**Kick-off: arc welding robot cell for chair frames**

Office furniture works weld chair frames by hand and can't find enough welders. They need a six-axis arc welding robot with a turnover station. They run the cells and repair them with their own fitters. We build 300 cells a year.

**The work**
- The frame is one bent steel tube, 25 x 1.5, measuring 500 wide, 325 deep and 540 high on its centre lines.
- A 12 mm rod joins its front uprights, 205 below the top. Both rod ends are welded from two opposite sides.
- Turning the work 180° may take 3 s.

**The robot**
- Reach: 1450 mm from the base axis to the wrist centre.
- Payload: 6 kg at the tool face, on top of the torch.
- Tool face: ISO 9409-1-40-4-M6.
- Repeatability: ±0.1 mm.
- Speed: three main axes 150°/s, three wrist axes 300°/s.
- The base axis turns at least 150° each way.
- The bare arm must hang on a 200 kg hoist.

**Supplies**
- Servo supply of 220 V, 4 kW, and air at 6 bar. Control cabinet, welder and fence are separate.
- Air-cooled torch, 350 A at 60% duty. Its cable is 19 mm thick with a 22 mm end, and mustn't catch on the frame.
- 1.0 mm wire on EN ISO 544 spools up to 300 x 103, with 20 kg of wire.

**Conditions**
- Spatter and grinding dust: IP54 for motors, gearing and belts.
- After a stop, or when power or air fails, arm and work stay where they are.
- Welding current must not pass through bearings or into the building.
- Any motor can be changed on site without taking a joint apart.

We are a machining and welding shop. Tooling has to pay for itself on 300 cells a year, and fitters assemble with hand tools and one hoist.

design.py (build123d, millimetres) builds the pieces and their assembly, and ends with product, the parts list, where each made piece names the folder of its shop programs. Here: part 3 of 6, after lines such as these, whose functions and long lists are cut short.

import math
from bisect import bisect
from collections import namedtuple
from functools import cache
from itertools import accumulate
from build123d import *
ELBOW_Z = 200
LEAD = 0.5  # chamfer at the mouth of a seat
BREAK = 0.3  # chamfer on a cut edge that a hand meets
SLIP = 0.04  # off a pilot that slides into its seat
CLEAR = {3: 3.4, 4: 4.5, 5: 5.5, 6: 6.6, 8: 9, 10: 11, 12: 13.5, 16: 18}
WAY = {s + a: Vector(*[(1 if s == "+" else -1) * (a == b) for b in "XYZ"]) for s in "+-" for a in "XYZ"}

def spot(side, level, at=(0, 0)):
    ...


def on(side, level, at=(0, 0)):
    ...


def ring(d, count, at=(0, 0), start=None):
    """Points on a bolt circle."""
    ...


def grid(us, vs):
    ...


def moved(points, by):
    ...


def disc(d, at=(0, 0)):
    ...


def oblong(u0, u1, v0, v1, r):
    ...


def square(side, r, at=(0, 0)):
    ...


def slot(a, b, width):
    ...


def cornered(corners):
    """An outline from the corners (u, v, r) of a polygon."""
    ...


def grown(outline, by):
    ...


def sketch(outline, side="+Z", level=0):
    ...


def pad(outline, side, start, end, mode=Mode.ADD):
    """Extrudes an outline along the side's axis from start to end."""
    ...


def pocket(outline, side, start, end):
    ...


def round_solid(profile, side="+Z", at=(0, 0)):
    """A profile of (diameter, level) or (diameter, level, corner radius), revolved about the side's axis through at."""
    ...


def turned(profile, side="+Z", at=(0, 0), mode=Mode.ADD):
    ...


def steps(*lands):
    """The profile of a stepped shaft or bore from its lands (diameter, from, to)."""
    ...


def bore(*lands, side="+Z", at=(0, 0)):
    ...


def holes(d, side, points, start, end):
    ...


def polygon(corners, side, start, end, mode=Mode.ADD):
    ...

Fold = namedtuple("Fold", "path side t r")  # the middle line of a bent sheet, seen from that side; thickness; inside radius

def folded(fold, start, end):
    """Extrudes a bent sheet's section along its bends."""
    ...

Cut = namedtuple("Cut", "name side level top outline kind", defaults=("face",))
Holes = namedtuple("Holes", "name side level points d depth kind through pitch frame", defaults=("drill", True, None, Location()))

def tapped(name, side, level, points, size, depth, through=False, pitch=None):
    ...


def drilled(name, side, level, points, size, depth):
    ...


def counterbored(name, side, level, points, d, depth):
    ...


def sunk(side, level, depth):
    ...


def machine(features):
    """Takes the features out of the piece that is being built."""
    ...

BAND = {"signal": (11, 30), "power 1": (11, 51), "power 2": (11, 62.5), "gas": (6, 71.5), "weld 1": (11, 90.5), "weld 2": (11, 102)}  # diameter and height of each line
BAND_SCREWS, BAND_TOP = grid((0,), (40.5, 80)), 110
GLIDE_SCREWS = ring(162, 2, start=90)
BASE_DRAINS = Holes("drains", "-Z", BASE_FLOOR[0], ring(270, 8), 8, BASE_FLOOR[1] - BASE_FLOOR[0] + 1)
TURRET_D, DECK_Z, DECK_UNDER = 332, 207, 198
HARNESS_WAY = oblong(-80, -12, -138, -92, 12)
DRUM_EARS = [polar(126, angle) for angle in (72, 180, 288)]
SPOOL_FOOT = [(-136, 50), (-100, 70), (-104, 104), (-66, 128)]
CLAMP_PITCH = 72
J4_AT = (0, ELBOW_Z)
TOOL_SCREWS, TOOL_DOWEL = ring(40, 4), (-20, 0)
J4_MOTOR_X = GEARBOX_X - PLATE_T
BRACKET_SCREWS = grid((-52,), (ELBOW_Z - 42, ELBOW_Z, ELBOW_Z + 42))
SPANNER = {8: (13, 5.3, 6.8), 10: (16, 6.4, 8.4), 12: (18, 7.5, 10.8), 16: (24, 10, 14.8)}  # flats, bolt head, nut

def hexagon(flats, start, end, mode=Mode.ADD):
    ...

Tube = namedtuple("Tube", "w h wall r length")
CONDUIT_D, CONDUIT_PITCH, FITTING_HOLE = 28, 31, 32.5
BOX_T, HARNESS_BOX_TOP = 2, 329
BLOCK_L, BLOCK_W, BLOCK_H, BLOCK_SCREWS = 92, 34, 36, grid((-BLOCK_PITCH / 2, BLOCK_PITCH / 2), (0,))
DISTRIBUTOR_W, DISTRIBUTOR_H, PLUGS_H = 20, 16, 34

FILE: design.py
def make_distributor(plugs):
    """The moulded end of a trunk at the elbow, with a socket and a plug for each lead."""
    with BuildPart() as box:
        pad(oblong(-BLOCK_L / 2, BLOCK_L / 2, -DISTRIBUTOR_W / 2, DISTRIBUTOR_W / 2, 2), "+Z", 0, 3)
        pad(oblong(-37, 37, -DISTRIBUTOR_W / 2, DISTRIBUTOR_W / 2, 2), "+Z", 3, DISTRIBUTOR_H)
        for x, d in plugs.values():
            turned(steps((d, DISTRIBUTOR_H, PLUGS_H - 8), (d - 2, PLUGS_H - 8, PLUGS_H)), at=(x, 0))
        holes(CLEAR[4], "+Z", BLOCK_SCREWS, 0, 3)
    return box.part


def make_edge_guard():
    """Lines the harness way through the deck and the box's floor."""
    top = DECK_Z + BOX_T
    with BuildPart() as guard:
        pad(HARNESS_WAY, "+Z", DECK_UNDER - 1, top)
        pad(grown(HARNESS_WAY, 2), "+Z", top, top + 2)
        pocket(grown(HARNESS_WAY, -2), "+Z", DECK_UNDER - 1, top + 2)
    return guard.part


# The J1 band slides on a glide ring, and its drum hangs from the turret's deck on three spacers
DRUM_D, DRUM_WALL, DRUM_Z, DRUM_FLANGE_T, DRUM_SPACER_L = 160, 2, 28, 3, 70
DRUM_TOP = DECK_UNDER - DRUM_SPACER_L - DRUM_FLANGE_T
DRUM_HOLES = [drilled("band clamp and its key", side, level, BAND_SCREWS, 5, DRUM_WALL + 1) for side, level in (("+X", DRUM_D / 2), ("-X", -DRUM_D / 2))]
BAND_CLAMP_H, BAND_CLAMP_T, BAND_GRIP = 15, 12, 0.3
BAND_CLAMP_HOLES = [tapped("screws", "-Y", 0, [(z, BAND_CLAMP_T / 2) for _, z in BAND_SCREWS], 5, BAND_CLAMP_H, True)]
GLIDE_D, GLIDE_T = (150, 303), 2
HANGER_L = 50


def make_band_drum():
    with BuildPart() as drum:
        pad(disc(DRUM_D), "+Z", DRUM_Z, DRUM_TOP)
        bore((DRUM_D - 2 * DRUM_WALL, DRUM_Z, DRUM_TOP))
        machine(DRUM_HOLES)
    return drum.part


def make_drum_flange():
    with BuildPart() as flange:
        pad(disc(DRUM_D), "+Z", 0, DRUM_FLANGE_T)
        for ear in DRUM_EARS:
            pad(slot((0, 0), ear, 20), "+Z", 0, DRUM_FLANGE_T)
        bore((DRUM_D - 18, 0, DRUM_FLANGE_T))
        holes(CLEAR[5], "+Z", DRUM_EARS, 0, DRUM_FLANGE_T)
    return flange.part


def make_band_clamp():
    """A comb that presses each line on the wall or the drum; x runs up the band."""
    with BuildPart() as clamp:
        pad(oblong(DRUM_Z, BAND_TOP + 2, 0, BAND_CLAMP_H, 1), "+Z", 0, BAND_CLAMP_T)
        for d, z in BAND.values():
            pocket(oblong(z - d / 2 - 0.6, z + d / 2 + 0.6, -d, d - BAND_GRIP, d / 2), "+Z", 0, BAND_CLAMP_T)
        machine(BAND_CLAMP_HOLES)
    return clamp.part


def make_glide_ring():
    with BuildPart() as glide:
        pad(disc(GLIDE_D[1]), "+Z", 0, GLIDE_T)
        bore((GLIDE_D[0], 0, GLIDE_T))
        holes(BASE_DRAINS.d, "+Z", BASE_DRAINS.points, 0, GLIDE_T)
        holes(CLEAR[4], "+Z", GLIDE_SCREWS, 0, GLIDE_T)
    return glide.part


CONDUIT_FITTING_L = 20


def make_conduit_fitting():
    with BuildPart() as fitting:
        turned(steps((32, -13, 0), (36, 0, CONDUIT_FITTING_L)))
        hexagon(38, 0, 6)
        bore((24, -13, 4), (CONDUIT_D + 0.5, 4, CONDUIT_FITTING_L))
    return fitting.part


def make_lock_nut(size):
    with BuildPart() as nut:
        hexagon(size + 6, 0, 6)
        bore((size, 0, 6))
    return nut.part


CLAMP_L, CLAMP_W, CLAMP_H = 86, 20, 18
CLAMP_BORES = grid((-CONDUIT_PITCH / 2, CONDUIT_PITCH / 2), (0,))
CLAMP_HOLES = [drilled("screws", "+Y", CLAMP_H, grid((-CLAMP_PITCH / 2, CLAMP_PITCH / 2), (CLAMP_W / 2,)), 5, CLAMP_H)]


def make_conduit_clamp():
    with BuildPart() as clamp:
        pad(cornered([(-CLAMP_L / 2, 0, 0), (CLAMP_L / 2, 0, 0), (CLAMP_L / 2, CLAMP_H, 2), (-CLAMP_L / 2, CLAMP_H, 2)]), "+Z", 0, CLAMP_W)
        holes(CONDUIT_D, "+Z", CLAMP_BORES, 0, CLAMP_W)
        machine(CLAMP_HOLES)
    return clamp.part


# ---------------------------------------------------------------- wire feeder, on the elbow
FEEDER_X, FEEDER_Y, FEEDER_Z, FEEDER_T = (-360, -100), (-34, 185), (62, 332), 1.5
FEEDER_OUTLINE = cornered([(FEEDER_X[1], FEEDER_Z[0] + 40, 8), (FEEDER_X[1], FEEDER_Z[1], 14), (FEEDER_X[0], FEEDER_Z[1], 14), (FEEDER_X[0], FEEDER_Z[0] + 55, 14), (FEEDER_X[0] + 55, FEEDER_Z[0], 14), (FEEDER_X[1] - 40, FEEDER_Z[0], 8)])
FEEDER_SCREWS = grid((-20, 48), (ELBOW_Z - 62, ELBOW_Z + 102))
BRACKET_T, BRACKET_Y, BRACKET_Z = 5, -76, (122, 336)
BRACKET_FOLD = Fold([(J4_MOTOR_X - BRACKET_T / 2, -38), (J4_MOTOR_X - BRACKET_T / 2, BRACKET_Y + BRACKET_T / 2), (FEEDER_X[1] + BRACKET_T / 2, BRACKET_Y + BRACKET_T / 2), (FEEDER_X[1] + BRACKET_T / 2, 64)], "+Z", BRACKET_T, 5)
EAR_X, EAR_Z, EAR_SLOT = 118, ELBOW_Z + 84, 6  # an ear carries the conduits ahead of J3, where the lower arm never passes
ELBOW_FITTINGS = grid((45, 92), (ELBOW_Z + 111,))
DISTRIBUTORS_AT, ELBOW_EARTH = grid((-32,), (ELBOW_Z - 21, ELBOW_Z + 21)), (-64, ELBOW_Z - 70)  # power, signals
CLIP_POSTS = grid((22,), (ELBOW_Z - 29, ELBOW_Z + 29))
HOOD_SCREWS = grid((-50, 4), (BRACKET_Z[1] - 12,))
HOOD_T = 3
HOOD_Y, HOOD_Z = BRACKET_Y - HOOD_T / 2, BRACKET_Z[1] + 1.5 * HOOD_T
HOOD_FOLD = Fold([(HOOD_Y, BRACKET_Z[1] - 24), (HOOD_Y, HOOD_Z), (38, HOOD_Z), (38, ELBOW_Z + 45)], "+X", HOOD_T, HOOD_T)
BRACKET_HOLES = [tapped("distributors", "-Y", BRACKET_Y, [p for at in DISTRIBUTORS_AT for p in moved(BLOCK_SCREWS, at)], 4, BRACKET_T, True), tapped("hood, clips and earth", "-Y", BRACKET_Y, [*HOOD_SCREWS, *CLIP_POSTS, ELBOW_EARTH], 4, BRACKET_T, True),
                 Holes("key ways", "-X", FEEDER_X[1], BRACKET_SCREWS, 15, BRACKET_T), drilled("screws", "+X", J4_MOTOR_X, BRACKET_SCREWS, 8, BRACKET_T)]
FEEDER_PLUG, FEEDER_STUD, FEEDER_GAS, INLET_L = (26, ELBOW_Z + 54), (14, ELBOW_Z + 92), (-10, ELBOW_Z + 54), 14  # control, welding current, gas
SIDE_PLUG, SIDE_PLUG_L, SIDE_LEAD = (FEEDER_X[0] + 18, 132), 24, (FEEDER_X[0] + 44, 90)  # a short lead loops back into the case's side
ROLL_AT, ROLL_D = (FEEDER_X[1] - 115, ELBOW_Z - 20.4), 40


def make_feeder_bracket():
    rear = (FEEDER_X[1], FEEDER_X[1] + BRACKET_T)
    with BuildPart() as bracket:
        folded(BRACKET_FOLD, *BRACKET_Z)
        pocket(oblong(J4_MOTOR_X - 14, EAR_X, EAR_Z - EAR_SLOT, BRACKET_Z[1], 0), "+Y", BRACKET_Y, 0)
        pad(cornered([(0, EAR_Z, 0), (EAR_X, EAR_Z, 8), (EAR_X, BRACKET_Z[1], 8), (0, BRACKET_Z[1], 0)]), "+Y", BRACKET_Y, BRACKET_Y + BRACKET_T)
        holes(CLEAR[8], "+X", FEEDER_SCREWS, *rear)
        holes(48, "+X", [J4_AT], *rear)
        holes(24, "+X", [FEEDER_PLUG, FEEDER_STUD, FEEDER_GAS], *rear)
        holes(FITTING_HOLE, "+Y", ELBOW_FITTINGS, BRACKET_Y, BRACKET_Y + BRACKET_T)
        machine(BRACKET_HOLES)
    return bracket.part


def make_elbow_hood():
    with BuildPart() as hood:
        folded(HOOD_FOLD, FEEDER_X[1] + BRACKET_T + 1, EAR_X)
        pocket(oblong(20, EAR_X, EAR_Z, HOOD_Z + HOOD_T, 0), "+Y", BRACKET_Y - HOOD_T, BRACKET_Y + BRACKET_T)
        pocket(oblong(J4_MOTOR_X - 6, EAR_X, ELBOW_Z, EAR_Z, 0), "+Y", 0, 44)
        holes(CLEAR[4], "+Y", HOOD_SCREWS, BRACKET_Y - HOOD_T, BRACKET_Y)
    return hood.part


TORCH_SOCKET_X = FEEDER_X[1] + 40
WIRE_INLET_X = FEEDER_X[0] - 26


def make_feeder_case():
    with BuildPart() as case:
        pad(FEEDER_OUTLINE, "+Y", *FEEDER_Y)
        fillet(case.edges().group_by(Axis.Y)[0] + case.edges().group_by(Axis.Y)[-1], 6)
        pocket(grown(FEEDER_OUTLINE, -FEEDER_T), "+Y", FEEDER_Y[0] + 6, FEEDER_Y[1] - 6)
        add([round_solid(steps((18, FEEDER_X[1] - 14, FEEDER_X[1] - 1)), "+X", at) for at in FEEDER_SCREWS])
        holes(8, "+X", FEEDER_SCREWS, FEEDER_X[1] - 14, FEEDER_X[1])
        bore((36, FEEDER_X[1] - 3, FEEDER_X[1]), side="+X", at=J4_AT)
        bore((14, FEEDER_X[0], FEEDER_X[0] + 3), side="+X", at=J4_AT)
        add([round_solid(steps((d, FEEDER_X[1] - 1, FEEDER_X[1] + INLET_L)), "+X", at) for d, at in ((18, FEEDER_PLUG), (20, FEEDER_STUD), (12, FEEDER_GAS))])
        add([round_solid(steps((20, FEEDER_X[1] - 1, FEEDER_X[1] + 4), (14, FEEDER_X[1] + 4, FEEDER_X[1] + 14)), "+X", (y, ELBOW_Z - 40)) for y in (122, 146)])  # inch and purge buttons
        bore((4, FEEDER_X[1] - 2, FEEDER_X[1] + INLET_L), side="+X", at=FEEDER_GAS)
        turned(steps((22, FEEDER_Y[1] - 1, FEEDER_Y[1] + 16), (14, FEEDER_Y[1] + 16, FEEDER_Y[1] + SIDE_PLUG_L)), "+Y", SIDE_PLUG)
        pocket(oblong(FEEDER_X[0] + 40, FEEDER_X[1] - 30, FEEDER_Z[0] + 50, FEEDER_Z[1] - 30, 10), "+Y", FEEDER_Y[1] - 1.5, FEEDER_Y[1])  # door
    return case.part


def make_feeder_drive():
    """The drive plate with its guides, pressure roll and screw, the geared motor with its encoder, and the gas valve."""
    (x, z), wall = ROLL_AT, FEEDER_X[1] - FEEDER_T
    with BuildPart() as drive:
        pad(oblong(x - 70, x + 70, z - 40, z + 80, 8), "+Y", 10, 20)
        turned(steps((96, 20, 60), (80, 60, 135), (44, 135, FEEDER_Y[1] - 6)), "+Y", ROLL_AT)
        turned(steps((ROLL_D, -6, 6), (12, 6, 10)), "+Y", (x, z + ROLL_D + 0.8))
        turned(steps((14, z + 30, z + 90), (26, z + 90, z + 120)), "+Z", (x + 48, 4))
        turned(steps((14, WIRE_INLET_X, x - 60), (22, x - 60, x - 24)), "+X", J4_AT)
        turned(steps((22, x + 24, x + 70), (36, x + 70, FEEDER_X[1]), (44, FEEDER_X[1], TORCH_SOCKET_X)), "+X", J4_AT)
        turned(steps((24, wall - 46, wall - 12), (16, wall - 12, wall)), "+X", FEEDER_GAS)  # gas valve, its coil and its pipe
        pad(square(30, 3, (wall - 29, FEEDER_GAS[0])), "+Z", FEEDER_GAS[1] + 8, FEEDER_GAS[1] + 44)
        turned(steps((8, ELBOW_Z + 6, FEEDER_GAS[1])), "+Z", (wall - 29, FEEDER_GAS[0]))
        bore((3, WIRE_INLET_X, TORCH_SOCKET_X), side="+X", at=J4_AT)
        bore((12.06, 10, 40), (20, 40, 50), side="+Y", at=ROLL_AT)
    return drive.part


def make_feed_roll():
    with BuildPart() as roll:
        turned([(0, -6), (ROLL_D, -6), (ROLL_D, -0.6), (ROLL_D - 1, 0), (ROLL_D, 0.6), (ROLL_D, 6), (12, 6), (12, 40.1), (19.8, 40.1), (19.8, 49.9), (0, 49.9)], "+Y")
    return roll.part


# ---------------------------------------------------------------- wire spool, on the turret
SPOOL_AT, SPOOL_D, SPOOL_W, SPOOL_BORE = (-175, 460), 270, 100, 50.5  # the least bore of an EN ISO 544 spool; post and brake also take its S300, 300 x 103
POST_T, POST_Y, POST_TOP, POST_W = 10, 262, 626, 70
SPOOL_FOLD = Fold([(34, DECK_Z + POST_T / 2), (POST_Y - POST_T / 2, DECK_Z + POST_T / 2), (POST_Y - POST_T / 2, POST_TOP), (360, POST_TOP)], "+X", POST_T, 12)
WIRE_GUIDE = (SPOOL_AT[0] - 115, 330)  # over the rear of the coil, so that the wire rises between the flanges
COLLAR_T, SPINDLE_CIRCLE = 10, 36
SPOOL_Y = POST_Y + COLLAR_T
# The brake disc slides on two flats of the spindle's nose, and a spring presses its felt on the spool with 80 N.
# The nut is tight on the nose and takes no drag; its washer stops disc and spool after BRAKE_LIFT
FELT_GAP, BRAKE_FELT, DISC_D, DISC_T, CUP_D, CUP_BORE, CUP_L = 4.5, (52, 80, 6), 84, 6, 46, 33, 18
SPRING_WIRE, SPRING_D, SPRING_COILS, SPRING_FREE, BRAKE_LIFT = 2.5, 30, 3, 35, 4
SPRING_FITTED = CUP_L + BRAKE_LIFT
SPINDLE_NOSE, NOSE_FLATS, KEY_PLAY, BRAKE_WASHER, STUD_L, STUD_SEAT = 24, 18, 0.3, (10.5, 40, 3), 35, 20
SPRING_Z = SPOOL_W + FELT_GAP - CUP_L + DISC_T
JOURNAL_END, SPINDLE_L = COLLAR_T + 80, COLLAR_T + SPRING_Z + SPRING_FITTED
SPINDLE = [(0, 0), (79, 0), (80, 0.5), (80, COLLAR_T), (SPOOL_BORE - 0.5, COLLAR_T), (SPOOL_BORE - 0.5, JOURNAL_END - 1), (SPOOL_BORE - 2.5, JOURNAL_END), (SPINDLE_NOSE, JOURNAL_END),
           (SPINDLE_NOSE, SPINDLE_L - 1), (SPINDLE_NOSE - 2, SPINDLE_L), (0, SPINDLE_L)]
SPINDLE_FLATS = [Cut("flat", "+Z", JOURNAL_END + 2, SPINDLE_L, oblong(*sorted((side * NOSE_FLATS / 2, side * 25)), -18, 18, 7)) for side in (-1, 1)]
SPINDLE_HOLES = [tapped("post", "-Z", 0, ring(SPINDLE_CIRCLE, 3, start=90), 8, 17), tapped("brake", "+Z", SPINDLE_L, [(0, 0)], 10, STUD_SEAT + 2)]
BRAKE_DISC = [(NOSE_FLATS, -CUP_L), (CUP_D - 2, -CUP_L), (CUP_D, 1 - CUP_L), (CUP_D, 0), (DISC_D, 0), (DISC_D, DISC_T - 1), (DISC_D - 2, DISC_T), (CUP_BORE + 1, DISC_T), (CUP_BORE, DISC_T - LEAD),
              (CUP_BORE, DISC_T - CUP_L), (NOSE_FLATS, DISC_T - CUP_L)]
BRAKE_KEY = Cut("key hole", "-Z", DISC_T + 1 - CUP_L, -CUP_L, grown(oblong(-NOSE_FLATS / 2, NOSE_FLATS / 2, -SPINDLE_NOSE / 2, SPINDLE_NOSE / 2, 4), KEY_PLAY / 2))
SPOOL_POST_HOLES = [tapped("wire guide", "+Z", POST_TOP + POST_T / 2, [WIRE_GUIDE], 10, POST_T, True), drilled("foot", "-Z", DECK_Z, SPOOL_FOOT, 8, POST_T),
                    drilled("spindle", "+Y", POST_Y, ring(SPINDLE_CIRCLE, 3, SPOOL_AT, -90), 8, POST_T)]


@cache
def spool_post_blank():
    x0, x1, (u, v) = SPOOL_AT[0] - POST_W / 2, SPOOL_AT[0] + POST_W / 2, WIRE_GUIDE
    with BuildPart() as post:
        folded(SPOOL_FOLD, u - 20, -50)
        plan = [(-152, 38, 6), (-88, 38, 6), (-52, 120, 6), (-52, 142, 6), (x1, 222, 30), (x1, v + 16, 30), (u - 16, v + 16, 8), (u - 16, v - 16, 8), (x0, v - 16, 16), (x0, 200, 30), (-152, 80, 30)]
        pad(cornered(plan), "+Z", DECK_Z, POST_TOP + POST_T, Mode.INTERSECT)
    return post.part


def make_spool_post():
    """Its cut edges are broken, since hands change the spool beside them."""
    with BuildPart() as post:
        add(spool_post_blank())
        sides = [f for f in post.faces() if abs(f.normal_at().X) < 1e-6 and f.bounding_box().size.Y + f.bounding_box().size.Z > 2 * POST_T]
        chamfer([e for e in post.edges() if sum(e in f.edges() for f in sides) == 1], BREAK)
        machine(SPOOL_POST_HOLES)
    return post.part


def make_spindle():
    with BuildPart() as spindle:
        turned(SPINDLE)
        machine(SPINDLE_FLATS + SPINDLE_HOLES)
    return spindle.part


def make_brake_disc():
    with BuildPart() as cup:
        turned(BRAKE_DISC)
        machine([BRAKE_KEY])
    return cup.part


def make_brake_spring():
    with BuildPart() as spring:
        pad(disc(SPRING_D), "+Z", 0, SPRING_FITTED)
        bore((SPRING_D - 2 * SPRING_WIRE, 0, SPRING_FITTED))
    return spring.part


def make_spool():
    with BuildPart() as spool:
        turned([(SPOOL_BORE, 0), (SPOOL_D, 0), (SPOOL_D, 4), (170, 4), (170, SPOOL_W - 4), (SPOOL_D, SPOOL_W - 4), (SPOOL_D, SPOOL_W), (SPOOL_BORE, SPOOL_W)])
        holes(40, "+Z", ring(124, 6), 0, SPOOL_W)
    return spool.part


# ---------------------------------------------------------------- torch (z along J6 from the flange's face)
HOLDER_T, HOLDER_L, HOLDER_Y = 10, 162, 56
HOLDER_FOLD = Fold([(-40, HOLDER_T / 2), (HOLDER_Y, HOLDER_T / 2), (HOLDER_Y, HOLDER_L - HOLDER_T / 2), (-40, HOLDER_L - HOLDER_T / 2)], "+X", HOLDER_T, 15)
HOLDER_PLAN = [(0, 0, 37), (39, 32, -12), (27, 64, 0), (-27, 64, 0), (-39, 32, -12)]
SENSOR_SCREWS, SENSOR_Z = ring(58, 4), HOLDER_L - HOLDER_T
SENSOR_L, SENSOR_BACK, SENSOR_NOSE = 68, 58, 18
SWIVEL_Z = (SENSOR_Z - SENSOR_L + 10, SENSOR_Z - SENSOR_L + 30)
TORCH_CABLE_D, FERRULE_D, FERRULE_L = 19, 22, 36  # the cable's slim end goes first, from the feeder through both sleeves
NECK_Z, NECK_BEND, NECK_R, NECK_L, NOZZLE_L = 268, 24, 130, 30, 92
HOLDER_HOLES = [drilled("flange", "-Z", 0, TOOL_SCREWS, 6, HOLDER_T), Holes("dowel", "-Z", 0, [TOOL_DOWEL], 6.1, HOLDER_T), drilled("sensor", "+Z", HOLDER_L, SENSOR_SCREWS, 4, HOLDER_T)]


def make_torch_bracket():
    """The flange's narrower bore and the sensor hold the torch cable clear of the bracket."""
    with BuildPart() as bracket:
        folded(HOLDER_FOLD, -40, 40)
        pad(HOLDER_PLAN, "+Z", 0, HOLDER_L, Mode.INTERSECT)
        holes(27, "+Z", [(0, 0)], 0, HOLDER_T)
        holes(47, "+Z", [(0, 0)], SENSOR_Z, HOLDER_L)
        machine(HOLDER_HOLES)
    return bracket.part


def make_shock_sensor():
    top = SENSOR_Z
    with BuildPart() as sensor:
        turned([(0, top - SENSOR_L), (52, top - SENSOR_L, 4), (60, top - SENSOR_L + 14), (60, top - 12), (67, top - 12), (67, top), (46.6, top), (46.6, top + SENSOR_NOSE), (0, top + SENSOR_NOSE)])
        holes(4, "+Z", SENSOR_SCREWS, top - 12, top)
        bore((28.06, top - SENSOR_L, SWIVEL_Z[0]), (36, *SWIVEL_Z), (12, SWIVEL_Z[1], top), (30, top, top + SENSOR_NOSE))
    return sensor.part


def make_torch_swivel():
    """The sensor's rotary inlet for current, gas and wire: J6 turns, and the torch cable stays."""
    with BuildPart() as swivel:
        turned(steps((28, SENSOR_BACK, SWIVEL_Z[0] + 0.05), (35.9, SWIVEL_Z[0] + 0.05, SWIVEL_Z[1] - 0.05)))
        bore((16, SENSOR_BACK, SENSOR_BACK + 16), (12, SENSOR_BACK + 16, SWIVEL_Z[1]))
    return swivel.part


def make_torch_cable_end():
    with BuildPart() as end:
        turned(steps((FERRULE_D, SENSOR_BACK - FERRULE_L, SENSOR_BACK - 8), (16, SENSOR_BACK - 8, SENSOR_BACK + 14)))
        hexagon(19, SENSOR_BACK - 8, SENSOR_BACK)
        bore((8, SENSOR_BACK - FERRULE_L, SENSOR_BACK + 14))
    return end.part


def make_torch_body():
    top = SENSOR_Z + SENSOR_NOSE
    with BuildPart() as torch:
        turned([(0, top - 15), (30, top - 15), (30, top), (44, top), (44, top + 12), (39, top + 16), (44, top + 20), (39, top + 24), (44, top + 28), (44, NECK_Z - 28), (34, NECK_Z - 18), (0, NECK_Z - 18)])
        bore((6, top - 15, NECK_Z))
    return torch.part


def make_torch_nut():
    with BuildPart() as nut:
        turned([(6, NECK_Z - 18), (34, NECK_Z - 18), (34, NECK_Z - 4), (26, NECK_Z), (6, NECK_Z)])
    return nut.part


NECK_END = Pos(-NECK_R, 0, NECK_Z + NECK_L) * Rot(0, -NECK_BEND, 0) * Pos(NECK_R, 0, 20)


def make_torch_neck():
    with BuildPart() as neck:
        turned(steps((20, NECK_Z, NECK_Z + NECK_L)))
        revolve(sketch(disc(20), "+Z", NECK_Z + NECK_L), Axis((-NECK_R, 0, NECK_Z + NECK_L), (0, -1, 0)), NECK_BEND)
        add(NECK_END * round_solid(steps((20, -20, 0), (14, 0, 45))))
    return neck.part


def make_nozzle():
    with BuildPart() as nozzle:
        turned([(14, 0), (24, 0), (24, 22), (22, 24), (22, NOZZLE_L - 24), (17, NOZZLE_L), (14, NOZZLE_L), (18, NOZZLE_L - 24), (18, 24), (14, 22)])
    return nozzle.part


def make_contact_tip():
    with BuildPart() as tip:
        turned([(0, 45), (8, 45), (8, NOZZLE_L - 10), (5, NOZZLE_L - 2), (1, NOZZLE_L - 2), (1, NOZZLE_L + 12), (0, NOZZLE_L + 12)])
    return tip.part


# ---------------------------------------------------------------- turnover station (x along its axis, from the floor under its middle)
STATION_AT, AXIS_Z, TURNOVER = (0, -1060), 955, (0, 180)
STAND_X, FRAME_TOP, FRAME_Y, BOX_TUBE = 620, 350, (-210, 150), 80
SOLE_T, PAD_T, STAND_TOP_T = 10, 20, 20
FRAME_RAIL = Tube(BOX_TUBE, BOX_TUBE, 3, 6, 2 * STAND_X - BOX_TUBE)
FRAME_END = Tube(BOX_TUBE, BOX_TUBE, 3, 6, FRAME_Y[1] - FRAME_Y[0] + BOX_TUBE)
FRAME_LEG = Tube(BOX_TUBE, BOX_TUBE, 3, 6, FRAME_TOP - BOX_TUBE - SOLE_T)
PILLOW_H, PILLOW_W, PILLOW_FOOT, JOURNAL_D = 49.2, 54, 18, 40  # UCP 208
PILLOW_WASHER = (13, 30, 6)  # DIN 7349, to span the slots
SHIM_T = 2  # shims and bushes insulate pillow blocks, stop blocks and caliper, so that no welding current crosses balls, stops or pads
STAND_Z = (FRAME_TOP + 2 * PAD_T, AXIS_Z - PILLOW_H - SHIM_T - STAND_TOP_T)
STAND_POST, POST_PITCH = Tube(50, 50, 3, 6, STAND_Z[1] - STAND_Z[0]), 140
STAND_RUNG, RUNG_Z = Tube(40, 40, 3, 6, POST_PITCH - STAND_POST.h), 597
STAND_PLAN, STAND_SCREWS, PILLOW_SCREWS = oblong(-60, 60, -130, 130, 4), grid((-38, 38), (-112, 112)), grid((0,), (-68.5, 68.5))
STAND_TOP_W, TIE_Z, TIE_H, TIE_T, TIE_SCREWS = 90, 730, 90, 8, grid((-25, 25), (-30, 30))
STAND_EDGE_Z, TORQUE_ARM_Y = STAND_Z[1] + STAND_TOP_T / 2 - AXIS_Z, 92
STAND_TOP_IN = STAND_TOP_W / 2 - SHIM_T  # the inner edge stands back for the shims of stop blocks and caliper
# A pin on the drive cheek lands on a stop screw at each end of the swing, and the actuator, which has 2 degrees left each way, holds it there. The two end switches stand in the stand's top, under a rod
TABLE_STOP_R, STOP_BOLTS, SWITCH_ROD_R, SWITCH_ROD_D = 88, (-12, 12), 70, 12
CALIPER_SCREWS, STOP_BLOCK_SCREWS = [y - TABLE_STOP_R for y in STOP_BOLTS], [side * TABLE_STOP_R + y for side in (-1, 1) for y in STOP_BOLTS]
SWITCHES_AT = grid((STAND_TOP_W / 2 - 10,), (SWITCH_ROD_R, -SWITCH_ROD_R))
PAD_HOLES = [tapped("stand", "+Z", PAD_T, STAND_SCREWS, 12, PAD_T, True)]
STAND_FOOT_HOLES = [drilled("screws", "+Z", PAD_T, STAND_SCREWS, 12, PAD_T)]
STAND_TOP_HOLES = [tapped("pillow block", "+Z", STAND_TOP_T, PILLOW_SCREWS, 12, STAND_TOP_T, True), tapped("caliper and stop blocks", "-X", -STAND_TOP_IN, grid(STOP_BLOCK_SCREWS, (STAND_TOP_T / 2,)), 8, 18),
                   tapped("torque arm", "+X", STAND_TOP_W / 2, [(TORQUE_ARM_Y, STAND_TOP_T / 2)], 10, 23), tapped("earth coupling", "+X", STAND_TOP_W / 2, [(0, STAND_TOP_T / 2)], 8, 18),
                   Holes("end switches", "+Z", STAND_TOP_T, SWITCHES_AT, 8.5, STAND_TOP_T)]


def make_frame_sole():
    with BuildPart() as sole:
        pad(oblong(-50, 95, -50, 50, 6), "+Z", 0, SOLE_T)
        holes(14, "+Z", [(70, 0)], 0, SOLE_T)
    return sole.part


def make_tube_cap():
    outline = square(BOX_TUBE, FRAME_END.r)
    with BuildPart() as cap:
        pad(outline, "+Z", 0, 3)
        pad(grown(outline, 0.02 - FRAME_END.wall), "+Z", -16, 0)
        pocket(grown(outline, -FRAME_END.wall - 2), "+Z", -16, 0)
    return cap.part


def make_stand_pad():
    with BuildPart() as plate:
        pad(STAND_PLAN, "+Z", 0, PAD_T)
        machine(PAD_HOLES)
    return plate.part


def make_stand_foot():
    with BuildPart() as plate:
        pad(STAND_PLAN, "+Z", 0, PAD_T)
        machine(STAND_FOOT_HOLES)
    return plate.part


def make_stand_tie():
    half = POST_PITCH / 2
    with BuildPart() as tie:
        pad(oblong(-half, half, -TIE_H / 2, TIE_H / 2, 0), "+Z", 0, TIE_T)
        holes(CLEAR[8], "+Z", TIE_SCREWS, 0, TIE_T)
    return tie.part


def make_stand_top():
    with BuildPart() as top:
        pad(oblong(-STAND_TOP_IN, STAND_TOP_W / 2, -110, 110, 3), "+Z", 0, STAND_TOP_T)
        machine(STAND_TOP_HOLES)
    return top.part


def make_pillow_housing():
    """About its bore, which runs along z; its foot lies toward -y."""
    with BuildPart() as housing:
        pad(oblong(-92, 92, -PILLOW_H, PILLOW_FOOT - PILLOW_H, 2), "+Z", -PILLOW_W / 2, PILLOW_W / 2)
        pad([(-44, -38, 8), (44, -38, 8), (0, 0, PILLOW_H - 1)], "+Z", -17, 17)
        bore((54.06, -17, -8), (72, -8, 8), (54.06, 8, 17))
        for _, x in PILLOW_SCREWS:
            pocket(slot((x - 2, 0), (x + 2, 0), 17), "+Y", -PILLOW_H, PILLOW_FOOT - PILLOW_H)
    return housing.part


def make_pillow_shim():
    with BuildPart() as shim:
        pad(oblong(-PILLOW_W / 2 - 1, PILLOW_W / 2 + 1, -94, 94, 3), "+Z", 0, SHIM_T)
        holes(CLEAR[12], "+Z", PILLOW_SCREWS, 0, SHIM_T)
    return shim.part


def make_pillow_bush():
    with BuildPart() as bush:
        turned(steps((16, -12, 0), (32, 0, SHIM_T)))
        bore((12.4, -12, SHIM_T))
    return bush.part


LOCK_Z = 24


def make_pillow_insert():
    with BuildPart() as insert:
        turned(steps((54, -19, -7.95), (71.9, -7.95, 7.95), (54, 7.95, 30)))
        bore((JOURNAL_D, -19, 30))
        holes(6, "+Y", [(0, LOCK_Z)], 0, 30)
    return insert.part


CHEEK_X, CHEEK_T, CHEEK_W, CHEEK_Z = 515, 20, 220, (-160, 10, 85)  # inner face; bottom, shoulder and top from the axis
CHEEK_PILOT, TRUNNION_D, TRUNNION_T, TRUNNION_NECK, TRUNNION_SCREWS = 50, 124, 14, 52, ring(100, 6, start=90)
WEIGHT_RODS, WEIGHTS, WEIGHT_T, WEIGHT_Z, ROD_D, ROD_L, ROD_SEAT = (-22, 22), 9, 12, 220, 12, 280, 20
TABLE_PIN_D, TABLE_PIN_SEAT, TABLE_PIN_L = 20, 8, 38
CHEEK_CUTS = [Cut("trunnion pilot", "+Z", -1, CHEEK_T, disc(CHEEK_PILOT), "bore"), Cut("stop pin", "+Z", CHEEK_T - TABLE_PIN_SEAT, CHEEK_T, disc(TABLE_PIN_D, (TABLE_STOP_R, 0)), "seat")]
CHEEK_TOP_W, SLOPE_PITCH = 90, 44
SLOPE_ANGLE = math.degrees(math.atan2((CHEEK_W - CHEEK_TOP_W) / 2, CHEEK_Z[2] - CHEEK_Z[1]))
SLOPES = [Pos(side * (CHEEK_W + CHEEK_TOP_W) / 4, (CHEEK_Z[1] + CHEEK_Z[2]) / 2) * Rot(0, 0, side * (SLOPE_ANGLE - 90)) for side in (-1, 1)]
SLOPE_HOLES = [tapped("spare fixing", "+Y", 0, grid((-SLOPE_PITCH / 2, SLOPE_PITCH / 2), (CHEEK_T / 2,)), 8, 12)._replace(frame=slope) for slope in SLOPES]
CHEEK_MOUNTS = tapped("trunnion", "+Z", CHEEK_T, TRUNNION_SCREWS, 8, CHEEK_T, True)
CHEEK_HOLES = [tapped("weight rods", "+Y", CHEEK_Z[2], grid(WEIGHT_RODS, (CHEEK_T / 2,)), ROD_D, ROD_SEAT + 2), drilled("switch rod", "+Z", CHEEK_T, [(SWITCH_ROD_R, 0)], 6, CHEEK_T),
               drilled("stop pin", "+Z", CHEEK_T, [(TABLE_STOP_R, 0)], 10, CHEEK_T), CHEEK_MOUNTS]


def make_cheek():
    half, (low, shoulder, top) = CHEEK_W / 2, CHEEK_Z
    with BuildPart() as cheek:
        pad(cornered([(-half, low, 0), (half, low, 0), (half, shoulder, 5), (CHEEK_TOP_W / 2, top, 5), (-CHEEK_TOP_W / 2, top, 5), (-half, shoulder, 5)]), "+Z", 0, CHEEK_T)
        machine(CHEEK_CUTS + CHEEK_HOLES + SLOPE_HOLES)
    return cheek.part


TABLE_PIN = [(0, -TABLE_PIN_SEAT), (TABLE_PIN_D - 1, -TABLE_PIN_SEAT), (TABLE_PIN_D - SLIP, LEAD - TABLE_PIN_SEAT), (TABLE_PIN_D - SLIP, TABLE_PIN_L - 1), (TABLE_PIN_D - 2, TABLE_PIN_L), (0, TABLE_PIN_L)]
TABLE_PIN_HOLES = [tapped("cheek", "-Z", -TABLE_PIN_SEAT, [(0, 0)], 10, 21)]
# Stop blocks and caliper touch the table while it welds. Each lies on a shim that stands proud of the stand's edge, so that spatter doesn't bridge it, and bushes line its holes right into the shim.
# Their screws are tightened to 20 N m, with the piece pushed down on its bushes
EDGE_SHIM = oblong(-27, 27, -16, 16, 3)
EDGE_BUSH_D, EDGE_BUSH_FLANGE, EDGE_BUSH_HOLE = 10.5, 23, 11
EDGE_WASHER = (8.4, 21, 4)  # DIN 7349, to spread the screw's force over the bush's flange
STOP_BLOCK, STOP_BLOCK_BOLT = (50, 20, 44), 12  # wide, thick, high; the bolts' height
STOP_BLOCK_HOLES = [Holes("bushes", "+Z", STOP_BLOCK[1], grid(STOP_BOLTS, (STOP_BLOCK_BOLT,)), EDGE_BUSH_HOLE, STOP_BLOCK[1]), tapped("stop screw", "+Y", STOP_BLOCK[2], [(0, STOP_BLOCK[1] / 2)], 10, 22)]


def make_table_stop_pin():
    with BuildPart() as pin:
        turned(TABLE_PIN)
        machine(TABLE_PIN_HOLES)
    return pin.part


def make_stop_block():
    wide, thick, high = STOP_BLOCK
    with BuildPart() as block:
        pad(oblong(-wide / 2, wide / 2, 0, high, 0), "+Z", 0, thick)
        machine(STOP_BLOCK_HOLES)
    return block.part


def make_insulating_shim():
    with BuildPart() as shim:
        pad(EDGE_SHIM, "+Z", 0, SHIM_T)
        holes(EDGE_BUSH_HOLE, "+Z", grid(STOP_BOLTS, (0,)), 0, SHIM_T)
    return shim.part

def make_insulating_bush(wall):
    length = wall + SHIM_T / 2
    with BuildPart() as bush:
        turned(steps((EDGE_BUSH_D, -length, 0), (EDGE_BUSH_FLANGE, 0, SHIM_T)))
        bore((EDGE_WASHER[0], -length, SHIM_T))
    return bush.part


LEDGE_W, BED_T = 70, 15
BED_Z = CHEEK_Z[0] + CHEEK_T + BED_T  # its top, from the axis
LEDGE_SCREWS = grid((42,), (-80, 0, 80))
LEDGE_HOLES = [tapped("bed", "+Z", CHEEK_T, LEDGE_SCREWS, 10, CHEEK_T, True)]


def make_ledge():
    with BuildPart() as ledge:
        pad(oblong(0, LEDGE_W, -CHEEK_W / 2, CHEEK_W / 2, 0), "+Z", 0, CHEEK_T)
        machine(LEDGE_HOLES)
    return ledge.part


# A trunnion's z = 0 lies on the cheek's outer face.
BEARING_Z = STAND_X - CHEEK_X - CHEEK_T
ACTUATOR_PLATE_T, PLATE_GAP, STUB_D, STUB_L, KEY = 12, 4, 32, 75, (10, 8, 50)
ACTUATOR_Z = BEARING_Z + STAND_TOP_W / 2 + PLATE_GAP + ACTUATOR_PLATE_T
KEY_Z = ACTUATOR_Z + 40
TRUNNION = [(0, -8), (CHEEK_PILOT - 1.12, -8), (CHEEK_PILOT - 0.12, -7.5), (CHEEK_PILOT - 0.12, 0), (TRUNNION_D - 2 * LEAD, 0), (TRUNNION_D, LEAD), (TRUNNION_D, TRUNNION_T - LEAD),
            (TRUNNION_D - 2 * LEAD, TRUNNION_T), (TRUNNION_NECK, TRUNNION_T), (TRUNNION_NECK, BEARING_Z - 19), (JOURNAL_D - 0.02, BEARING_Z - 19)]
TAIL_L, DRIVE_L = BEARING_Z + 35, ACTUATOR_Z + STUB_L
TAIL_TRUNNION = [*TRUNNION, (JOURNAL_D - 0.02, TAIL_L - 1), (JOURNAL_D - 2, TAIL_L), (0, TAIL_L)]
DRIVE_TRUNNION = [*TRUNNION, (JOURNAL_D - 0.02, BEARING_Z + 35), (STUB_D - SLIP, BEARING_Z + 35), (STUB_D - SLIP, DRIVE_L - 1), (STUB_D - 2, DRIVE_L), (0, DRIVE_L)]
TRUNNION_HOLES = [drilled("screws", "-Z", 0, TRUNNION_SCREWS, 8, TRUNNION_T)]
TAIL_HOLES = [*TRUNNION_HOLES, tapped("earth coupling", "+Z", TAIL_L, [(0, 0)], 16, 23)]
DRIVE_HOLES = [*TRUNNION_HOLES, tapped("actuator", "+Z", DRIVE_L, [(0, 0)], 10, 23)]
KEY_OUTLINE = slot((0, KEY_Z - (KEY[2] - KEY[0]) / 2), (0, KEY_Z + (KEY[2] - KEY[0]) / 2), KEY[0])  # DIN 6885 A
KEY_SEAT = Cut("key seat", "+Y", STUB_D / 2 - 5, STUB_D / 2, KEY_OUTLINE)


def make_tail_trunnion():
    with BuildPart() as trunnion:
        turned(TAIL_TRUNNION)
        machine(TAIL_HOLES)
    return trunnion.part


# Springs shut the caliper on the sector whenever its air is off, wherever the table stands
SECTOR_D, SECTOR_T, CALIPER_FOOT, CHAMBER_D = 176, 6, 10, 86
CALIPER_Z = BEARING_Z - STAND_TOP_W / 2 - CALIPER_FOOT
CALIPER_PORT = (-(SECTOR_D + CHAMBER_D) / 2 - 12, CALIPER_Z + 13)


def make_brake_sector():
    with BuildPart() as sector:
        pad(disc(SECTOR_D), "+Z", 0, SECTOR_T)
        pocket(oblong(-SECTOR_D, SECTOR_D, 16, SECTOR_D, 0), "+Z", 0, SECTOR_T)
        pad(disc(TRUNNION_D), "+Z", 0, SECTOR_T)
        bore((TRUNNION_NECK + 0.5, 0, SECTOR_T))
        holes(CLEAR[8], "+Z", TRUNNION_SCREWS, 0, SECTOR_T)
    return sector.part


def make_brake_caliper():
    rim = SECTOR_D / 2
    with BuildPart() as caliper:
        pad(oblong(-rim - 24, 23 - rim, -14, 14, 4), "+Z", 4, CALIPER_Z)
        pocket(oblong(-rim - 3, 0, -20, 20, 0), "+Z", TRUNNION_T - 0.3, TRUNNION_T + SECTOR_T + 0.3)
        turned([(0, CALIPER_Z), (CHAMBER_D, CALIPER_Z), (CHAMBER_D, CALIPER_Z + 26, 5), (0, CALIPER_Z + 26)], at=(-rim, 0))
        pad(oblong(-rim - 24, 24 - rim, STAND_EDGE_Z - 10, -20, 4), "+Z", CALIPER_Z, CALIPER_Z + CALIPER_FOOT)
        turned(steps((12, CALIPER_PORT[0], -rim)), "+X", (0, CALIPER_PORT[1]))
        holes(EDGE_BUSH_HOLE, "+Z", grid(CALIPER_SCREWS, (STAND_EDGE_Z,)), CALIPER_Z, CALIPER_Z + CALIPER_FOOT)
    return caliper.part


# A rotary earth coupling takes the welding current off the tail trunnion, past the bearings, and a work lead that never moves takes it on to an insulated terminal.
# The coupling's housing rides on its rotor, and leans on the stand through a rubber bush
EARTH_STUD, EARTH_HEX, EARTH_L, EARTH_LUG_AT, EARTH_LUG_Z, EARTH_BUSH = 20, BEARING_Z + STAND_TOP_W / 2 - TAIL_L, 44, (-40, 0), 36, (8, 20, 10)
SPRING_WASHER = (8.4, 18, 2)  # DIN 6796, pressed flat
PALM_T, WORK_LUG_L, BARREL_R, RELIEF_L, INSULATOR_H, INSULATOR_THREAD = 3, 46, 8, 30, 35, 12
TERMINAL_AT = TIE_SCREWS[0]


def make_earth_rotor():
    with BuildPart() as rotor:
        turned(steps((16, -EARTH_STUD, 0), (28, 0, EARTH_L - 14), (38, EARTH_L - 14, EARTH_L - 6)))
        hexagon(32, 0, EARTH_HEX - 1)
    return rotor.part


def make_earth_housing():
    (_, bush_d, bush_l), eye = EARTH_BUSH, (0, STAND_EDGE_Z)
    with BuildPart() as housing:
        turned([(0, EARTH_HEX), (56, EARTH_HEX), (56, EARTH_L, 4), (0, EARTH_L)])
        pad([(0, 0, 20), (*eye, bush_d / 2 + 5)], "+Z", EARTH_HEX + 2, EARTH_HEX + 2 + bush_l)
        pad([(0, 0, 16), (*EARTH_LUG_AT, 12)], "+Z", EARTH_LUG_Z - 14, EARTH_LUG_Z)
        bore((28.06, EARTH_HEX, EARTH_L - 14.05), (38.2, EARTH_L - 14.05, EARTH_L - 5.95))
        holes(bush_d, "+Z", [eye], 0, EARTH_L)
        holes(8, "+Z", [EARTH_LUG_AT], EARTH_LUG_Z - 14, EARTH_LUG_Z)
    return housing.part


def make_work_lug():
    with BuildPart() as lug:
        pad([(0, 0, 10), (24, 0, 6)], "+Z", 0, PALM_T)
        pad(disc(2 * BARREL_R - 0.4, (0, BARREL_R)), "+X", 18, WORK_LUG_L)
        pad(disc(2 * BARREL_R + 4, (0, BARREL_R)), "+X", WORK_LUG_L - 12, WORK_LUG_L + RELIEF_L)
        pocket(disc(2 * BARREL_R + 0.4, (0, BARREL_R)), "+X", WORK_LUG_L, WORK_LUG_L + RELIEF_L)
        holes(8.4, "+Z", [(0, 0)], 0, PALM_T)
    return lug.part


def make_insulator():
    with BuildPart() as insulator:
        turned([(0, 0), (28, 0), (32, 8), (32, INSULATOR_H - 8), (28, INSULATOR_H), (0, INSULATOR_H)])
        for end in (0, INSULATOR_H - INSULATOR_THREAD):
            bore((8, end, end + INSULATOR_THREAD))
    return insulator.part


def make_drive_trunnion():
    with BuildPart() as trunnion:
        turned(DRIVE_TRUNNION)
        machine([*DRIVE_HOLES, KEY_SEAT])
    return trunnion.part


def make_key():
    with BuildPart() as key:
        pad(KEY_OUTLINE, "+Y", KEY_SEAT.level, KEY_SEAT.level + KEY[1])
    return key.part


ACTUATOR_SCREWS, ACTUATOR_W, ACTUATOR_L, CAP, RACK_AT = grid((-58, 58), (0, 62)), 104, 380, 90, (40, 52)
ACTUATOR_PORTS = grid((18 - ACTUATOR_L / 2, ACTUATOR_L / 2 - 18), (RACK_AT[1],))
CAP_TOP, PORT_UP, PORT_OUT = RACK_AT[0] + CAP / 2, 16, 34  # the speed controls stand on the caps, and their elbows look outward
CASE_TOP, CASE_SCREWS = 88, grid((-48, 48), (22, ACTUATOR_W - 22))


# The actuator rides on the trunnion and follows it; its plate is a torque arm, which leans on the stand through a rubber bush
TORQUE_ARM_AT, BUSH_D = (TORQUE_ARM_Y, STAND_EDGE_Z), 40
BUSH_SEAT = Cut("bush seat", "+Z", -1, ACTUATOR_PLATE_T, disc(BUSH_D, TORQUE_ARM_AT), "seat")
ACTUATOR_PLATE_HOLES = [drilled("actuator", "+Z", ACTUATOR_PLATE_T, ACTUATOR_SCREWS, 8, ACTUATOR_PLATE_T)]
SWITCH_L, SWITCH_GAP, SWITCH_NUT = 70, 1, 4
# The rod is phenolic, so that spatter between tip and switch joins nothing to the table; its tip is the steel that the switches sense
SWITCH_TIP_L, SWITCH_TIP_GRIP = 16, 11
SWITCH_ROD_L = BEARING_Z + SWITCHES_AT[0][0] + 4 - SWITCH_TIP_L
SWITCH_ROD_HOLES = [tapped("cheek", "-Z", 0, [(0, 0)], 6, 18), tapped("tip", "+Z", SWITCH_ROD_L, [(0, 0)], 4, 12)]
SWITCH_TIP_HOLES = [counterbored("head", "+Z", SWITCH_TIP_L, [(0, 0)], 7.5, SWITCH_TIP_L - SWITCH_TIP_GRIP), drilled("screw", "+Z", SWITCH_TIP_GRIP, [(0, 0)], 4, SWITCH_TIP_GRIP)]


def make_actuator_plate():
    with BuildPart() as plate:
        pad([(-72, -38, 8), (*TORQUE_ARM_AT, BUSH_D / 2 + 10), (72, 72, 8), (-72, 72, 8)], "+Z", 0, ACTUATOR_PLATE_T)
        bore((54, 0, ACTUATOR_PLATE_T))
        machine([BUSH_SEAT, *ACTUATOR_PLATE_HOLES])
    return plate.part


def make_rubber_bush(screw, d, length):
    """Rubber between two steel sleeves; the inner one stands out 2 at each end."""
    with BuildPart() as bush:
        turned(steps((2 * screw - 2, 0, 2), (d, 2, length + 2), (2 * screw - 2, length + 2, length + 4)))
        bore((screw + 0.2, 0, length + 4))
    return bush.part


def make_switch_rod():
    with BuildPart() as rod:
        pad(disc(SWITCH_ROD_D), "+Z", 0, SWITCH_ROD_L)
        machine(SWITCH_ROD_HOLES)
    return rod.part


def make_switch_tip():
    with BuildPart() as tip:
        pad(disc(SWITCH_ROD_D), "+Z", 0, SWITCH_TIP_L)
        machine(SWITCH_TIP_HOLES)
    return tip.part


def make_end_switch():
    """Its sensing face lies on z = 0."""
    with BuildPart() as switch:
        turned(steps((6.5, -SWITCH_L - 6, -SWITCH_L), (8, -SWITCH_L, 0)))
    return switch.part


def make_switch_nut():
    with BuildPart() as nut:
        hexagon(SPANNER[8][0], 0, SWITCH_NUT)
        bore((8, 0, SWITCH_NUT))
    return nut.part


def make_actuator():
    """Its face lies on z = 0, and the cylinders run along x."""
    half, rods = ACTUATOR_L / 2, ring(CAP + 4, 4, RACK_AT)
    with BuildPart() as case:
        pad(oblong(-70, 70, -46, CASE_TOP, 6), "+Z", 0, ACTUATOR_W)
        pad(disc(CAP - 14, RACK_AT), "+X", -half + 1, half - 1)
        for end in (-1, 1):
            pad(square(CAP, 12, RACK_AT), "+X", end * (half - 36), end * half)
            pocket(disc(44, RACK_AT), "+X", end * (half - 5), end * half)
            holes(26, "+X", rods, end * (half - 8), end * half)
        add([round_solid(steps((14, -half - 1, 8 - half), (9, 8 - half, half - 8), (14, half - 8, half + 1)), "+X", at) for at in rods])
        add([round_solid(steps((20, CAP_TOP, CAP_TOP + 26), (12, CAP_TOP + 26, CAP_TOP + 31), (5, CAP_TOP + 31, CAP_TOP + 36), (10, CAP_TOP + 36, CAP_TOP + 43)), "+Y", at) for at in ACTUATOR_PORTS])
        add([round_solid(steps((12, z, z + 16), (17, z + 16, z + PORT_OUT)), "+Z", (x, CAP_TOP + PORT_UP)) for x, z in ACTUATOR_PORTS])
        add([round_solid(steps((13, CASE_TOP, CASE_TOP + 6)), "+Y", at) for at in CASE_SCREWS])
        turned(steps((10, CASE_TOP, CASE_TOP + 6), (6, CASE_TOP + 6, CASE_TOP + 18)), "+Y", (0, ACTUATOR_W - 14))  # grease nipple
        bore((50.06, 0, 20), (72, 20, 84), (50.06, 84, ACTUATOR_W))
        holes(8, "+Z", ACTUATOR_SCREWS, 0, 16)
    return case.part


def make_actuator_pinion():
    with BuildPart() as pinion:
        turned(steps((50, 0.5, 20.05), (71.8, 20.05, 83.95), (50, 83.95, ACTUATOR_W)))
        bore((STUB_D, 0, STUB_L), (CLEAR[10], STUB_L, STUB_L + 15), (18, STUB_L + 15, ACTUATOR_W))
        pocket(oblong(-KEY[0] / 2 - 0.01, KEY[0] / 2 + 0.01, 0, STUB_D / 2 + 3.3, 0), "+Z", 0, STUB_L)
    return pinion.part


VALVE_BOX, VALVE_UP, VALVE_STUB = (240, 300, 140), 50, 14
VALVE_PORTS, VALVE_INLETS = grid((-43, 43), (76,)), grid((20,), (30, 60))  # to the actuator; air and signals
SWITCH_GLANDS, BRAKE_PORT = grid((36, -72), (20,)), (95, 24)


def make_valve_box():
    wide, high, deep = VALVE_BOX
    outline = oblong(-wide / 2, wide / 2, VALVE_UP - high, VALVE_UP, 4)
    with BuildPart() as box:
        pad(outline, "+Z", 0, deep - 22)
        pad(grown(outline, -3), "+Z", deep - 22, deep - 19)
        pad(outline, "+Z", deep - 19, deep)
        pocket(grown(outline, -4), "+Z", 10, deep - 2)
        for side, face, points in (("+Y", VALVE_UP, VALVE_PORTS + SWITCH_GLANDS), ("+X", wide / 2, VALVE_INLETS), ("-Y", VALVE_UP - high, [BRAKE_PORT])):
            add([round_solid(steps((16, sunk(side, face, 1), sunk(side, face, -VALVE_STUB))), side, at) for at in points])
        holes(8, "+Z", TIE_SCREWS, 0, 10)
    return box.part


def make_weight():
    with BuildPart() as weight:
        pad(oblong(-42, 88, -22, 22, 3), "+Z", 0, WEIGHT_T)
        holes(CLEAR[ROD_D], "+Z", grid(WEIGHT_RODS, (0,)), 0, WEIGHT_T)
    return weight.part


# The fixture, in the station's frame with z from the axis
CHAIR_D, CHAIR_X, CHAIR_Y, CHAIR_Z, CHAIR_R, CHAIR_BOW = 25, 250, (-175, 150, 150), (-365, 175), 50, 170  # front, top ends and rear; runners and top; bends
CROSS_ROD_D, CROSS_ROD_Z = 12, -30
JIG_W, JIG_T, UPPER_POST_Y, LOWER_POST_Y, JIG_SCREWS = 70, 25, 10, -60, grid((-20, 20), (0,))
TUBE_H, UPPER_POST_L, LOWER_POST_L = CHAIR_Z[1] - BED_Z, 270, BED_Z - BED_T - CHAIR_Z[0] - CHAIR_D / 2
SADDLE_L, SADDLE_SCREWS = 160, grid((-19, 19), (15, 38))
TOGGLE_SCREWS = (-62, -34)  # from the tube's axis
ROD_BLOCK_X, ROD_BLOCK_SCREWS = 105, (-4, 16)  # behind the rod
BED_RIB, BED_RIB_Y, BED_RIB_SCREWS = (660, 50, 20), -97, range(-315, 316, 90)  # it bridges the bed's waist
COPPER_T, ANGLE_T, ANGLE_W, ANGLE_L, ANGLE_H = 25, 12, 100, 100, CHAIR_Z[1] - BED_Z + 30
ANGLE_Y = CHAIR_Y[1] + COPPER_T
ANGLE_SCREWS, COPPER_SCREWS = grid((-30, 30), (66,)), grid((-34, 34), (0,))
COPPER_SIZE, REST_H = (120, 60), 30
REST_DROP = (COPPER_SIZE[1] + REST_H) / 2


def both(x, y, points):
    """A pattern at each side of the fixture."""
    return [p for side in (-1, 1) for p in moved(points, (side * x, y))]


BED_SCREWS = [(side * (CHEEK_X - u), v) for side in (-1, 1) for u, v in LEDGE_SCREWS]
BED_ANGLE_SCREWS = both(CHAIR_X, ANGLE_Y + ANGLE_T, [(u, -v) for u, v in ANGLE_SCREWS])
BED_POST_SCREWS = both(CHAIR_X, UPPER_POST_Y, JIG_SCREWS) + both(ROD_BLOCK_X, CHAIR_Y[0], grid((0,), ROD_BLOCK_SCREWS))
BED_HOLES = [tapped("angles", "+Z", BED_T, BED_ANGLE_SCREWS, 8, BED_T, True),
             drilled("posts", "+Z", BED_T, BED_POST_SCREWS + both(CHAIR_X, LOWER_POST_Y, JIG_SCREWS), 8, BED_T), drilled("rib", "+Z", BED_T, grid(BED_RIB_SCREWS, (BED_RIB_Y,)), 8, BED_T)]
BED_RIB_HOLES = [tapped("bed", "-Y", 0, grid(BED_RIB_SCREWS, (BED_RIB[2] / 2,)), 8, 18)]


def make_bed():
    end, front, rear, inner, outer = CHEEK_X - 16, CHAIR_Y[0] - 22, ANGLE_Y + ANGLE_T, CHAIR_X - 60, CHAIR_X + 60
    half = [(CHAIR_X - 16, front, 3), (CHAIR_X - 16, CHAIR_Y[0] + CHAIR_D / 2, 3), (outer + 15, CHAIR_Y[0] + CHAIR_D / 2, 5), (outer + 15, -CHEEK_W / 2, 10), (end, -CHEEK_W / 2, 5), (end, CHEEK_W / 2, 5),
            (outer, CHEEK_W / 2, 10), (outer, rear, 5), (inner, rear, 5), (inner, -85, 20)]
    with BuildPart() as bed:
        pad(cornered(half + [(-x, y, r) for x, y, r in half[::-1]]), "+Z", 0, BED_T)
        holes(CLEAR[10], "+Z", BED_SCREWS, 0, BED_T)
        machine(BED_HOLES)
    return bed.part


def make_bed_rib():
    with BuildPart() as rib:
        Box(*BED_RIB, align=(Align.CENTER, Align.MIN, Align.MIN))
        machine(BED_RIB_HOLES)
    return rib.part


# Posts lie flat, with their foot on y = 0.
def foot_holes(points):
    return tapped("bed", "-Y", 0, moved(points, (0, JIG_T / 2)), 8, 18)


def clamp_holes(tube_y):
    return tapped("clamp", "+X", JIG_W / 2, [(tube_y + y, JIG_T / 2) for y in TOGGLE_SCREWS], 6, 12)


ROD_H = CROSS_ROD_Z - BED_Z
ROD_CLAMP_H = ROD_H - (CHAIR_D - CROSS_ROD_D) / 2
UPPER_POST_HOLES = [foot_holes(JIG_SCREWS), drilled("saddle", "+Z", JIG_T, moved(SADDLE_SCREWS, (0, TUBE_H - SADDLE_L)), 8, JIG_T)]
SADDLE_HOLES = [tapped("post", "+Z", JIG_T, SADDLE_SCREWS, 8, JIG_T, True), clamp_holes(SADDLE_L)]
LOWER_POST_HOLES = [foot_holes(JIG_SCREWS), clamp_holes(LOWER_POST_L + CHAIR_D / 2)]
ROD_BLOCK_HOLES = [foot_holes(grid(ROD_BLOCK_SCREWS, (0,)))._replace(depth=17), clamp_holes(ROD_CLAMP_H)._replace(depth=10)]


def saddle(width, length, d):
    """A bar's outline, with an open seat for a tube at its end."""
    r = d / 2 + 0.3
    return [(-width / 2, 0, 0), (width / 2, 0, 0), (width / 2 - 2, length - 2, 2), (r + 4, length - 2, 2), (0, length + 0.3, -r), (-r - 4, length - 2, 2), (2 - width / 2, length - 2, 2)]


def make_upper_post():
    with BuildPart() as post:
        pad(oblong(-JIG_W / 2, JIG_W / 2, 0, UPPER_POST_L, 0), "+Z", 0, JIG_T)
        machine(UPPER_POST_HOLES)
    return post.part


def make_saddle():
    with BuildPart() as plate:
        pad(saddle(JIG_W, SADDLE_L, CHAIR_D), "+Z", 0, JIG_T)
        machine(SADDLE_HOLES)
    return plate.part


def make_lower_post():
    with BuildPart() as post:
        pad(oblong(-JIG_W / 2, JIG_W / 2, 0, LOWER_POST_L, 0), "+Z", 0, JIG_T)
        machine(LOWER_POST_HOLES)
    return post.part


def make_rod_block():
    """The rod lies in a step that is open to the front, where the welded frame comes out."""
    r = CROSS_ROD_D / 2
    with BuildPart() as block:
        polygon([(-15, 0), (JIG_W / 2, 0), (JIG_W / 2, ROD_H + 3), (r, ROD_H + 3), (r, ROD_H - r), (-15, ROD_H - r)], "+Z", 0, JIG_T)
        machine(ROD_BLOCK_HOLES)
    return block.part


def make_angle_foot():
    with BuildPart() as foot:
        pad(oblong(-ANGLE_W / 2, ANGLE_W / 2, 0, ANGLE_L, 0), "+Z", 0, ANGLE_T)
        holes(CLEAR[8], "+Z", ANGLE_SCREWS, 0, ANGLE_T)
    return foot.part


def make_angle_upright():
    with BuildPart() as upright:
        pad(oblong(-ANGLE_W / 2, ANGLE_W / 2, ANGLE_T, ANGLE_H, 0), "+Z", 0, ANGLE_T)
        holes(CLEAR[8], "+Z", moved(COPPER_SCREWS, (0, TUBE_H)) + moved(COPPER_SCREWS, (0, TUBE_H - REST_DROP)), 0, ANGLE_T)
    return upright.part


ANGLE_GUSSET = (ANGLE_L - ANGLE_T - 4, 225, 10)
COPPER_HOLES = [tapped("angle", "+Z", COPPER_T, COPPER_SCREWS, 8, COPPER_T, True)]


def make_copper_block():
    """The stop for a tube's end; spatter doesn't stick to it."""
    with BuildPart() as block:
        Box(*COPPER_SIZE, COPPER_T, align=(Align.CENTER, Align.CENTER, Align.MIN))
        machine(COPPER_HOLES)
    return block.part


def make_copper_rest():
    with BuildPart() as rest:
        Box(COPPER_SIZE[0], REST_H, COPPER_T, align=(Align.CENTER, Align.CENTER, Align.MIN))
        machine(COPPER_HOLES)
    return rest.part


# A toggle clamp is drawn about the tube's axis (z), with its post toward -y and its base toward +x.
TOGGLE_PIVOT = (JIG_W / 2 + 20, 30)


def make_toggle_base():
    x, y = TOGGLE_PIVOT
    with BuildPart() as base:
        pad([(JIG_W / 2, -22, 0), (JIG_W / 2 + 6, -22, 0), (x, y, 12), (JIG_W / 2, 14, 0)], "+Z", -11, 11)
        pad(oblong(JIG_W / 2, JIG_W / 2 + 4, -72, -20, 0), "+Z", -11, 11)
        pocket(oblong(0, 100, 4, 60, 0), "+Z", -5.05, 5.05)
        pad(disc(8, TOGGLE_PIVOT), "+Z", -11, 11)
        holes(CLEAR[6], "+X", grid(TOGGLE_SCREWS, (0,)), JIG_W / 2, JIG_W / 2 + 4)
    return base.part


def make_toggle_arm():
    x, y = TOGGLE_PIVOT
    with BuildPart() as arm:
        pad(slot((0, y), (x, y), 16), "+Z", -5, 5)
        pad([(x, y, 8), (x + 85, y + 16, 10)], "+Z", -5, 5)
        turned(steps((14, CHAIR_D / 2, CHAIR_D / 2 + 6), (8, CHAIR_D / 2 + 6, y + 16)), "+Y")
        holes(8.06, "+Z", [TOGGLE_PIVOT], -5, 5)
    return arm.part


def chair_corners():
    side = [(CHAIR_Y[1], CHAIR_Z[1], 0), (CHAIR_Y[0], CHAIR_Z[1], CHAIR_BOW), (CHAIR_Y[0], CHAIR_Z[0], CHAIR_R), (CHAIR_Y[2], CHAIR_Z[0], CHAIR_R)]
    return [(Vector(way * CHAIR_X, y, z), r) for way in (-1, 1) for y, z, r in side[::-way]]


def make_chair_frame():
    """The work: one bent tube, into which the cross rod is welded."""
    corners = chair_corners()
    edges, start = [], corners[0][0]
    for (a, _), (corner, r), (b, _) in zip(corners, corners[1:], corners[2:]):
        into, out = (corner - a).normalized(), (b - corner).normalized()
        edges += [Edge.make_line(start, corner - into * r), Edge.make_tangent_arc(corner - into * r, into, start := corner + out * r)]
    with BuildPart() as tube:
        with BuildSketch(Plane(corners[0][0], z_dir=(0, -1, 0))):
            Circle(CHAIR_D / 2)
            Circle(CHAIR_D / 2 - 1.5, mode=Mode.SUBTRACT)
        sweep(path=Wire([*edges, Edge.make_line(start, corners[-1][0])]))
    return tube.part


def make_cross_rod():
    half = CHAIR_X - CHAIR_D / 2
    with BuildPart() as rod:
        pad(disc(CROSS_ROD_D), "+X", -half, half)
    return rod.part


# ---------------------------------------------------------------- places
def seat(frame, side, level, at=(0, 0), turn=0):
    """A place on a link whose z looks to that side."""
    return frame * on(side, level, at).location * Rot(0, 0, turn)


def seats(frame, side, level, points, turn=0):
    return [seat(frame, side, level, at, turn) for at in points]


def second_pin(frame, side, level, pair):
    """The place of a pair's diamond pin, whose x lies on the line from the round one."""
    first, second = (spot(side, level, at) for at in pair)
    return frame * Plane(second, x_dir=second - first, z_dir=WAY[side]).location


FLOOR = Location()
